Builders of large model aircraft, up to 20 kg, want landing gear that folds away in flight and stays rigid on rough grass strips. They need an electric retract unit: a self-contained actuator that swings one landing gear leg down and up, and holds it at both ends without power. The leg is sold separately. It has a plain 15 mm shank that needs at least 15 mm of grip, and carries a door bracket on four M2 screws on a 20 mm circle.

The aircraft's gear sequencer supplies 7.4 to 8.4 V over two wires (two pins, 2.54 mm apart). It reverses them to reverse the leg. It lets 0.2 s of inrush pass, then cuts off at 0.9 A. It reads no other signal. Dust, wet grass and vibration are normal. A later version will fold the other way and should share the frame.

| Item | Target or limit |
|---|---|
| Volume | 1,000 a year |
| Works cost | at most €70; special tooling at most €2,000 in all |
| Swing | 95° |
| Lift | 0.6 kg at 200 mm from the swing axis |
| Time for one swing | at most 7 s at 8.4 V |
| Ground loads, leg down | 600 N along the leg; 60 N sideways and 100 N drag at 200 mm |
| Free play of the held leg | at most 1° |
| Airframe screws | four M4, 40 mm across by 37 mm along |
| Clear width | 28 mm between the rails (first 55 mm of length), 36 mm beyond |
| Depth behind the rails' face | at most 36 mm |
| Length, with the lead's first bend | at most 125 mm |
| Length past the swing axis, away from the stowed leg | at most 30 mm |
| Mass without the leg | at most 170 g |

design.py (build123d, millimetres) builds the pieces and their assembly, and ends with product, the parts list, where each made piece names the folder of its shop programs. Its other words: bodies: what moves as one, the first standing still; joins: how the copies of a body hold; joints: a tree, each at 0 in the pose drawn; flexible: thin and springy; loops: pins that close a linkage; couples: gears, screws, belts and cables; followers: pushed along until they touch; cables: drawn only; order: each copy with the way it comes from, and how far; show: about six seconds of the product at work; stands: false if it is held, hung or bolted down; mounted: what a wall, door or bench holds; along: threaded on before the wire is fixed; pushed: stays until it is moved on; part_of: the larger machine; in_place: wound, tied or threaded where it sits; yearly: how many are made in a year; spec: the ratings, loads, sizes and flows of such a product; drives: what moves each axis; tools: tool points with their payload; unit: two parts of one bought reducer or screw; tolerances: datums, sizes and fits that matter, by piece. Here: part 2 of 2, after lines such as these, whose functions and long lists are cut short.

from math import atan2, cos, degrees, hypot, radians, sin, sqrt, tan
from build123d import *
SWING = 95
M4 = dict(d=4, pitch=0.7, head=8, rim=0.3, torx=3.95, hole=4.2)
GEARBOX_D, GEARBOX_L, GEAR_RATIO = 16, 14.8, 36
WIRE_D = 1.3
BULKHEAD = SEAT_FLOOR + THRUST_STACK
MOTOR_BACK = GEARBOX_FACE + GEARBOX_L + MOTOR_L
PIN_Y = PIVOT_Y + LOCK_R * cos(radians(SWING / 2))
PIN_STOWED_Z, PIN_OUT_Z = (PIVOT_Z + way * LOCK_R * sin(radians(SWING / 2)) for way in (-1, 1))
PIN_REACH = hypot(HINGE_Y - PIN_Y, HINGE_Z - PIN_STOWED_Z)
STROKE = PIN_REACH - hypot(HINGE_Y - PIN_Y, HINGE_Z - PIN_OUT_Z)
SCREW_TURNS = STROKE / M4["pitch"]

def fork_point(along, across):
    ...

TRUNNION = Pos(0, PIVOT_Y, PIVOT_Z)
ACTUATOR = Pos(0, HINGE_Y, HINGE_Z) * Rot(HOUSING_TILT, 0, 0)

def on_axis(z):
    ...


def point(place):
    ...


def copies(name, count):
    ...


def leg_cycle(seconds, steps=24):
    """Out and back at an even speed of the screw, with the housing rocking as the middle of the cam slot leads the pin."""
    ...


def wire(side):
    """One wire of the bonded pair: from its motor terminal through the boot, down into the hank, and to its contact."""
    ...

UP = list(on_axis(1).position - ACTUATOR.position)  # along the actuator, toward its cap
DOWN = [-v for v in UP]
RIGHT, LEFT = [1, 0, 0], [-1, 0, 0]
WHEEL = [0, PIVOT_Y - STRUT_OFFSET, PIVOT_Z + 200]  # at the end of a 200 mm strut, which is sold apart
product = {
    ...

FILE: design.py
    "joints": [
        {"name": "rock", "type": "hinge", "on": "frame", "moves": "housing", "at": point(ACTUATOR), "axis": RIGHT, "range": [-2.2, 1.4]},  # as the cam slot leads it
        {"name": "screw", "type": "hinge", "on": "housing", "moves": "screw", "at": point(on_axis(BULKHEAD)), "axis": DOWN, "range": [0, 360 * SCREW_TURNS]},
        {"name": "rotor", "type": "hinge", "on": "housing", "moves": "rotor", "at": point(on_axis(MOTOR_BACK)), "axis": DOWN},
        {"name": "stroke", "type": "slide", "on": "housing", "moves": "nut", "at": point(on_axis(-PIN_REACH)), "axis": UP, "range": [0, STROKE]},
        {"name": "swing", "type": "hinge", "on": "frame", "moves": "trunnion", "at": point(TRUNNION), "axis": RIGHT, "range": [-1, SWING + 1]},  # the swing, and the pin's play in the locks
    ],
    "couples": [
        {"follows": "rotor", "drive": "screw", "ratio": GEAR_RATIO, "between": ["Motor rotor-1", "Gearbox output-1"], "unit": True},
        {"follows": "stroke", "drive": "screw", "ratio": M4["pitch"] / 360, "between": ["Cross pin-1", "Lead screw-1"]},
    ],
    "loops": [{"type": "slot", "between": ["trunnion", "nut"], "at": [0, PIN_Y, PIN_STOWED_Z], "axis": RIGHT, "along": [0, *tuple(fork_point(1, 0))[:2]]}],
    "followers": [{"joint": "rock", "between": ["Cross pin-1", "Right plate-1"], "pushed": True}],
    "drives": [{"joint": "screw", "by": ["Motor can-1", "Motor rotor-1"], "rated": 0.06, "peak": 0.09, "speed": 530 * 6, "brake": False}],
    "tools": [{"on": "Trunnion-1", "at": WHEEL, "payload_kg": 0.6}],
    # Supply: 7.4 to 8.4 V from the aircraft's gear sequencer, a separate unit with one H-bridge for each leg. It reverses the
    # pair to reverse the leg, and cuts it at 0.9 A (0.09 N m) when the pin is home. It lets the first 0.2 s of inrush pass, so the motor leaves
    # a lock with 0.2 N m (2.1 A). The motor draws 0.65 A at its rating; plug and 0.2 mm2 wires bear 3 A. Red goes to the marked terminal.
    # The unit has no brake, encoder, switch or board.
    "cables": [{"d": WIRE_D, "finish": finish, "through": wire(side)} for side, finish in ((1, "#e0281e plastic"), (-1, "#6b3630 plastic"))],
    # The gear motor, with its lead soldered on, is screwed fast while its can still stands out of the tube. The cap then turns round the lead, which
    # hangs loose in its open hole. Only after that the boot slides down the lead, snaps in and is bonded to it, so that a tug ends in the cap.
    # Springs and bearings are stacked with the actuator standing on its cap. The contacts are crimped on last.
    # Lubricant: lithium grease with PTFE, NLGI 2, on thrust bearings, disc springs, guide bush, screw, cross pin, fork, cam slots and pivot stubs.
    "order": [
        {"group": "cap", "steps": [
            {"put": ["Cap-1"]},
            {"put": ["Pivot stub-1"], "from": RIGHT, "travel": 10},
            {"put": ["Pivot stub-2"], "from": LEFT, "travel": 10},
            {"put": ["Pivot collar-1"], "from": RIGHT, "travel": 10},
            {"put": ["Pivot collar-2"], "from": LEFT, "travel": 10},
            {"put": ["Insulating sleeve-1"], "from": DOWN, "travel": 20}]},
        {"group": "gear motor", "steps": [
            {"put": ["Gearbox-1", "Gearbox output-1", "Motor can-1", "Motor rotor-1"]},
            {"put": ["Capacitor-1"], "from": UP, "travel": 10}]},
        {"group": "nose", "steps": [
            {"put": ["Nose-1"]},
            {"put": ["Guide bush-1"], "from": UP, "travel": 20}]},
        {"group": "actuator", "steps": [
            {"put": ["Tube-1"]},
            {"put": ["@gear motor"], "from": UP, "travel": 45},
            {"put": copies("Motor screw", 2), "from": DOWN, "travel": 15},
            {"put": ["@cap"], "from": UP, "travel": 20},
            {"put": ["Boot-1"], "from": UP, "travel": 10},
            *[{"put": [name], "from": DOWN, "travel": 10} for name in ("Disc spring-1", "Disc spring-2")],
            {"put": ["Thrust housing washer-1", "Thrust balls-1", "Thrust shaft washer-1"], "from": DOWN, "travel": 10},
            {"put": ["Lead screw-1"], "from": DOWN, "travel": 10},
            {"put": ["Thrust housing washer-2", "Thrust balls-2", "Thrust shaft washer-2"], "from": DOWN, "travel": 55},
            *[{"put": [name], "from": DOWN, "travel": 55} for name in ("Disc spring-4", "Disc spring-3")],
            {"put": ["@nose"], "from": DOWN, "travel": 65},
            {"put": ["Cross pin-1"], "from": DOWN, "travel": 15}]},
        {"group": "mechanism", "steps": [
            {"put": ["Trunnion-1"]},
            {"put": ["Trunnion bush-1"], "from": RIGHT, "travel": 15},
            {"put": ["Trunnion bush-2"], "from": LEFT, "travel": 15},
            {"put": ["Clamp screw-1"], "from": RIGHT, "travel": 25},
            {"put": ["@actuator"], "path": [[0, *tuple(fork_point(6, 0))[:2]], [0, 30, 0]]}]},
        {"put": ["Left plate-1"]},
        {"put": ["Axle-1", *copies("Spacer", 3)], "from": RIGHT, "travel": 10},
        {"put": copies("Frame screw", 8)[1::2], "from": LEFT, "travel": 15},
        {"put": ["@mechanism"], "from": RIGHT, "travel": 30},
        {"put": ["Right plate-1"], "from": RIGHT, "travel": 20},
        {"put": copies("Frame screw", 8)[::2], "from": RIGHT, "travel": 15},
        {"put": copies("E-clip", 2), "from": [0, -1, 0], "travel": 15},
        {"put": ["Plug-1", *copies("Plug contact", 2)], "from": [0, 1, 0], "travel": 20},
        {"put": ["Twist tie-1"], "in_place": "wound"},
    ],
    "show": leg_cycle(3),
    "spec": {
        "grams": 144,
        "volts": 8.4,
        "work": [{"drive": "screw", "by": "motor", "out": "swing", "travel": SWING, "newtons": 1180, "rated": 60}],
        "loads": [
            {"joint": "swing", "newton_metres": 1.18},  # 12 kg cm
            {"on": "Trunnion-1", "newtons": 600, "way": [0, 0, -1]},  # a 20 kg aircraft lands on this one strut with 3 g
            {"on": "Trunnion-1", "newtons": 60, "way": RIGHT, "at": WHEEL},  # a turn or a cross wind
            {"on": "Trunnion-1", "newtons": 100, "way": [0, -1, 0], "at": WHEEL},  # drag in rough grass, against the lock
        ],
    },
}
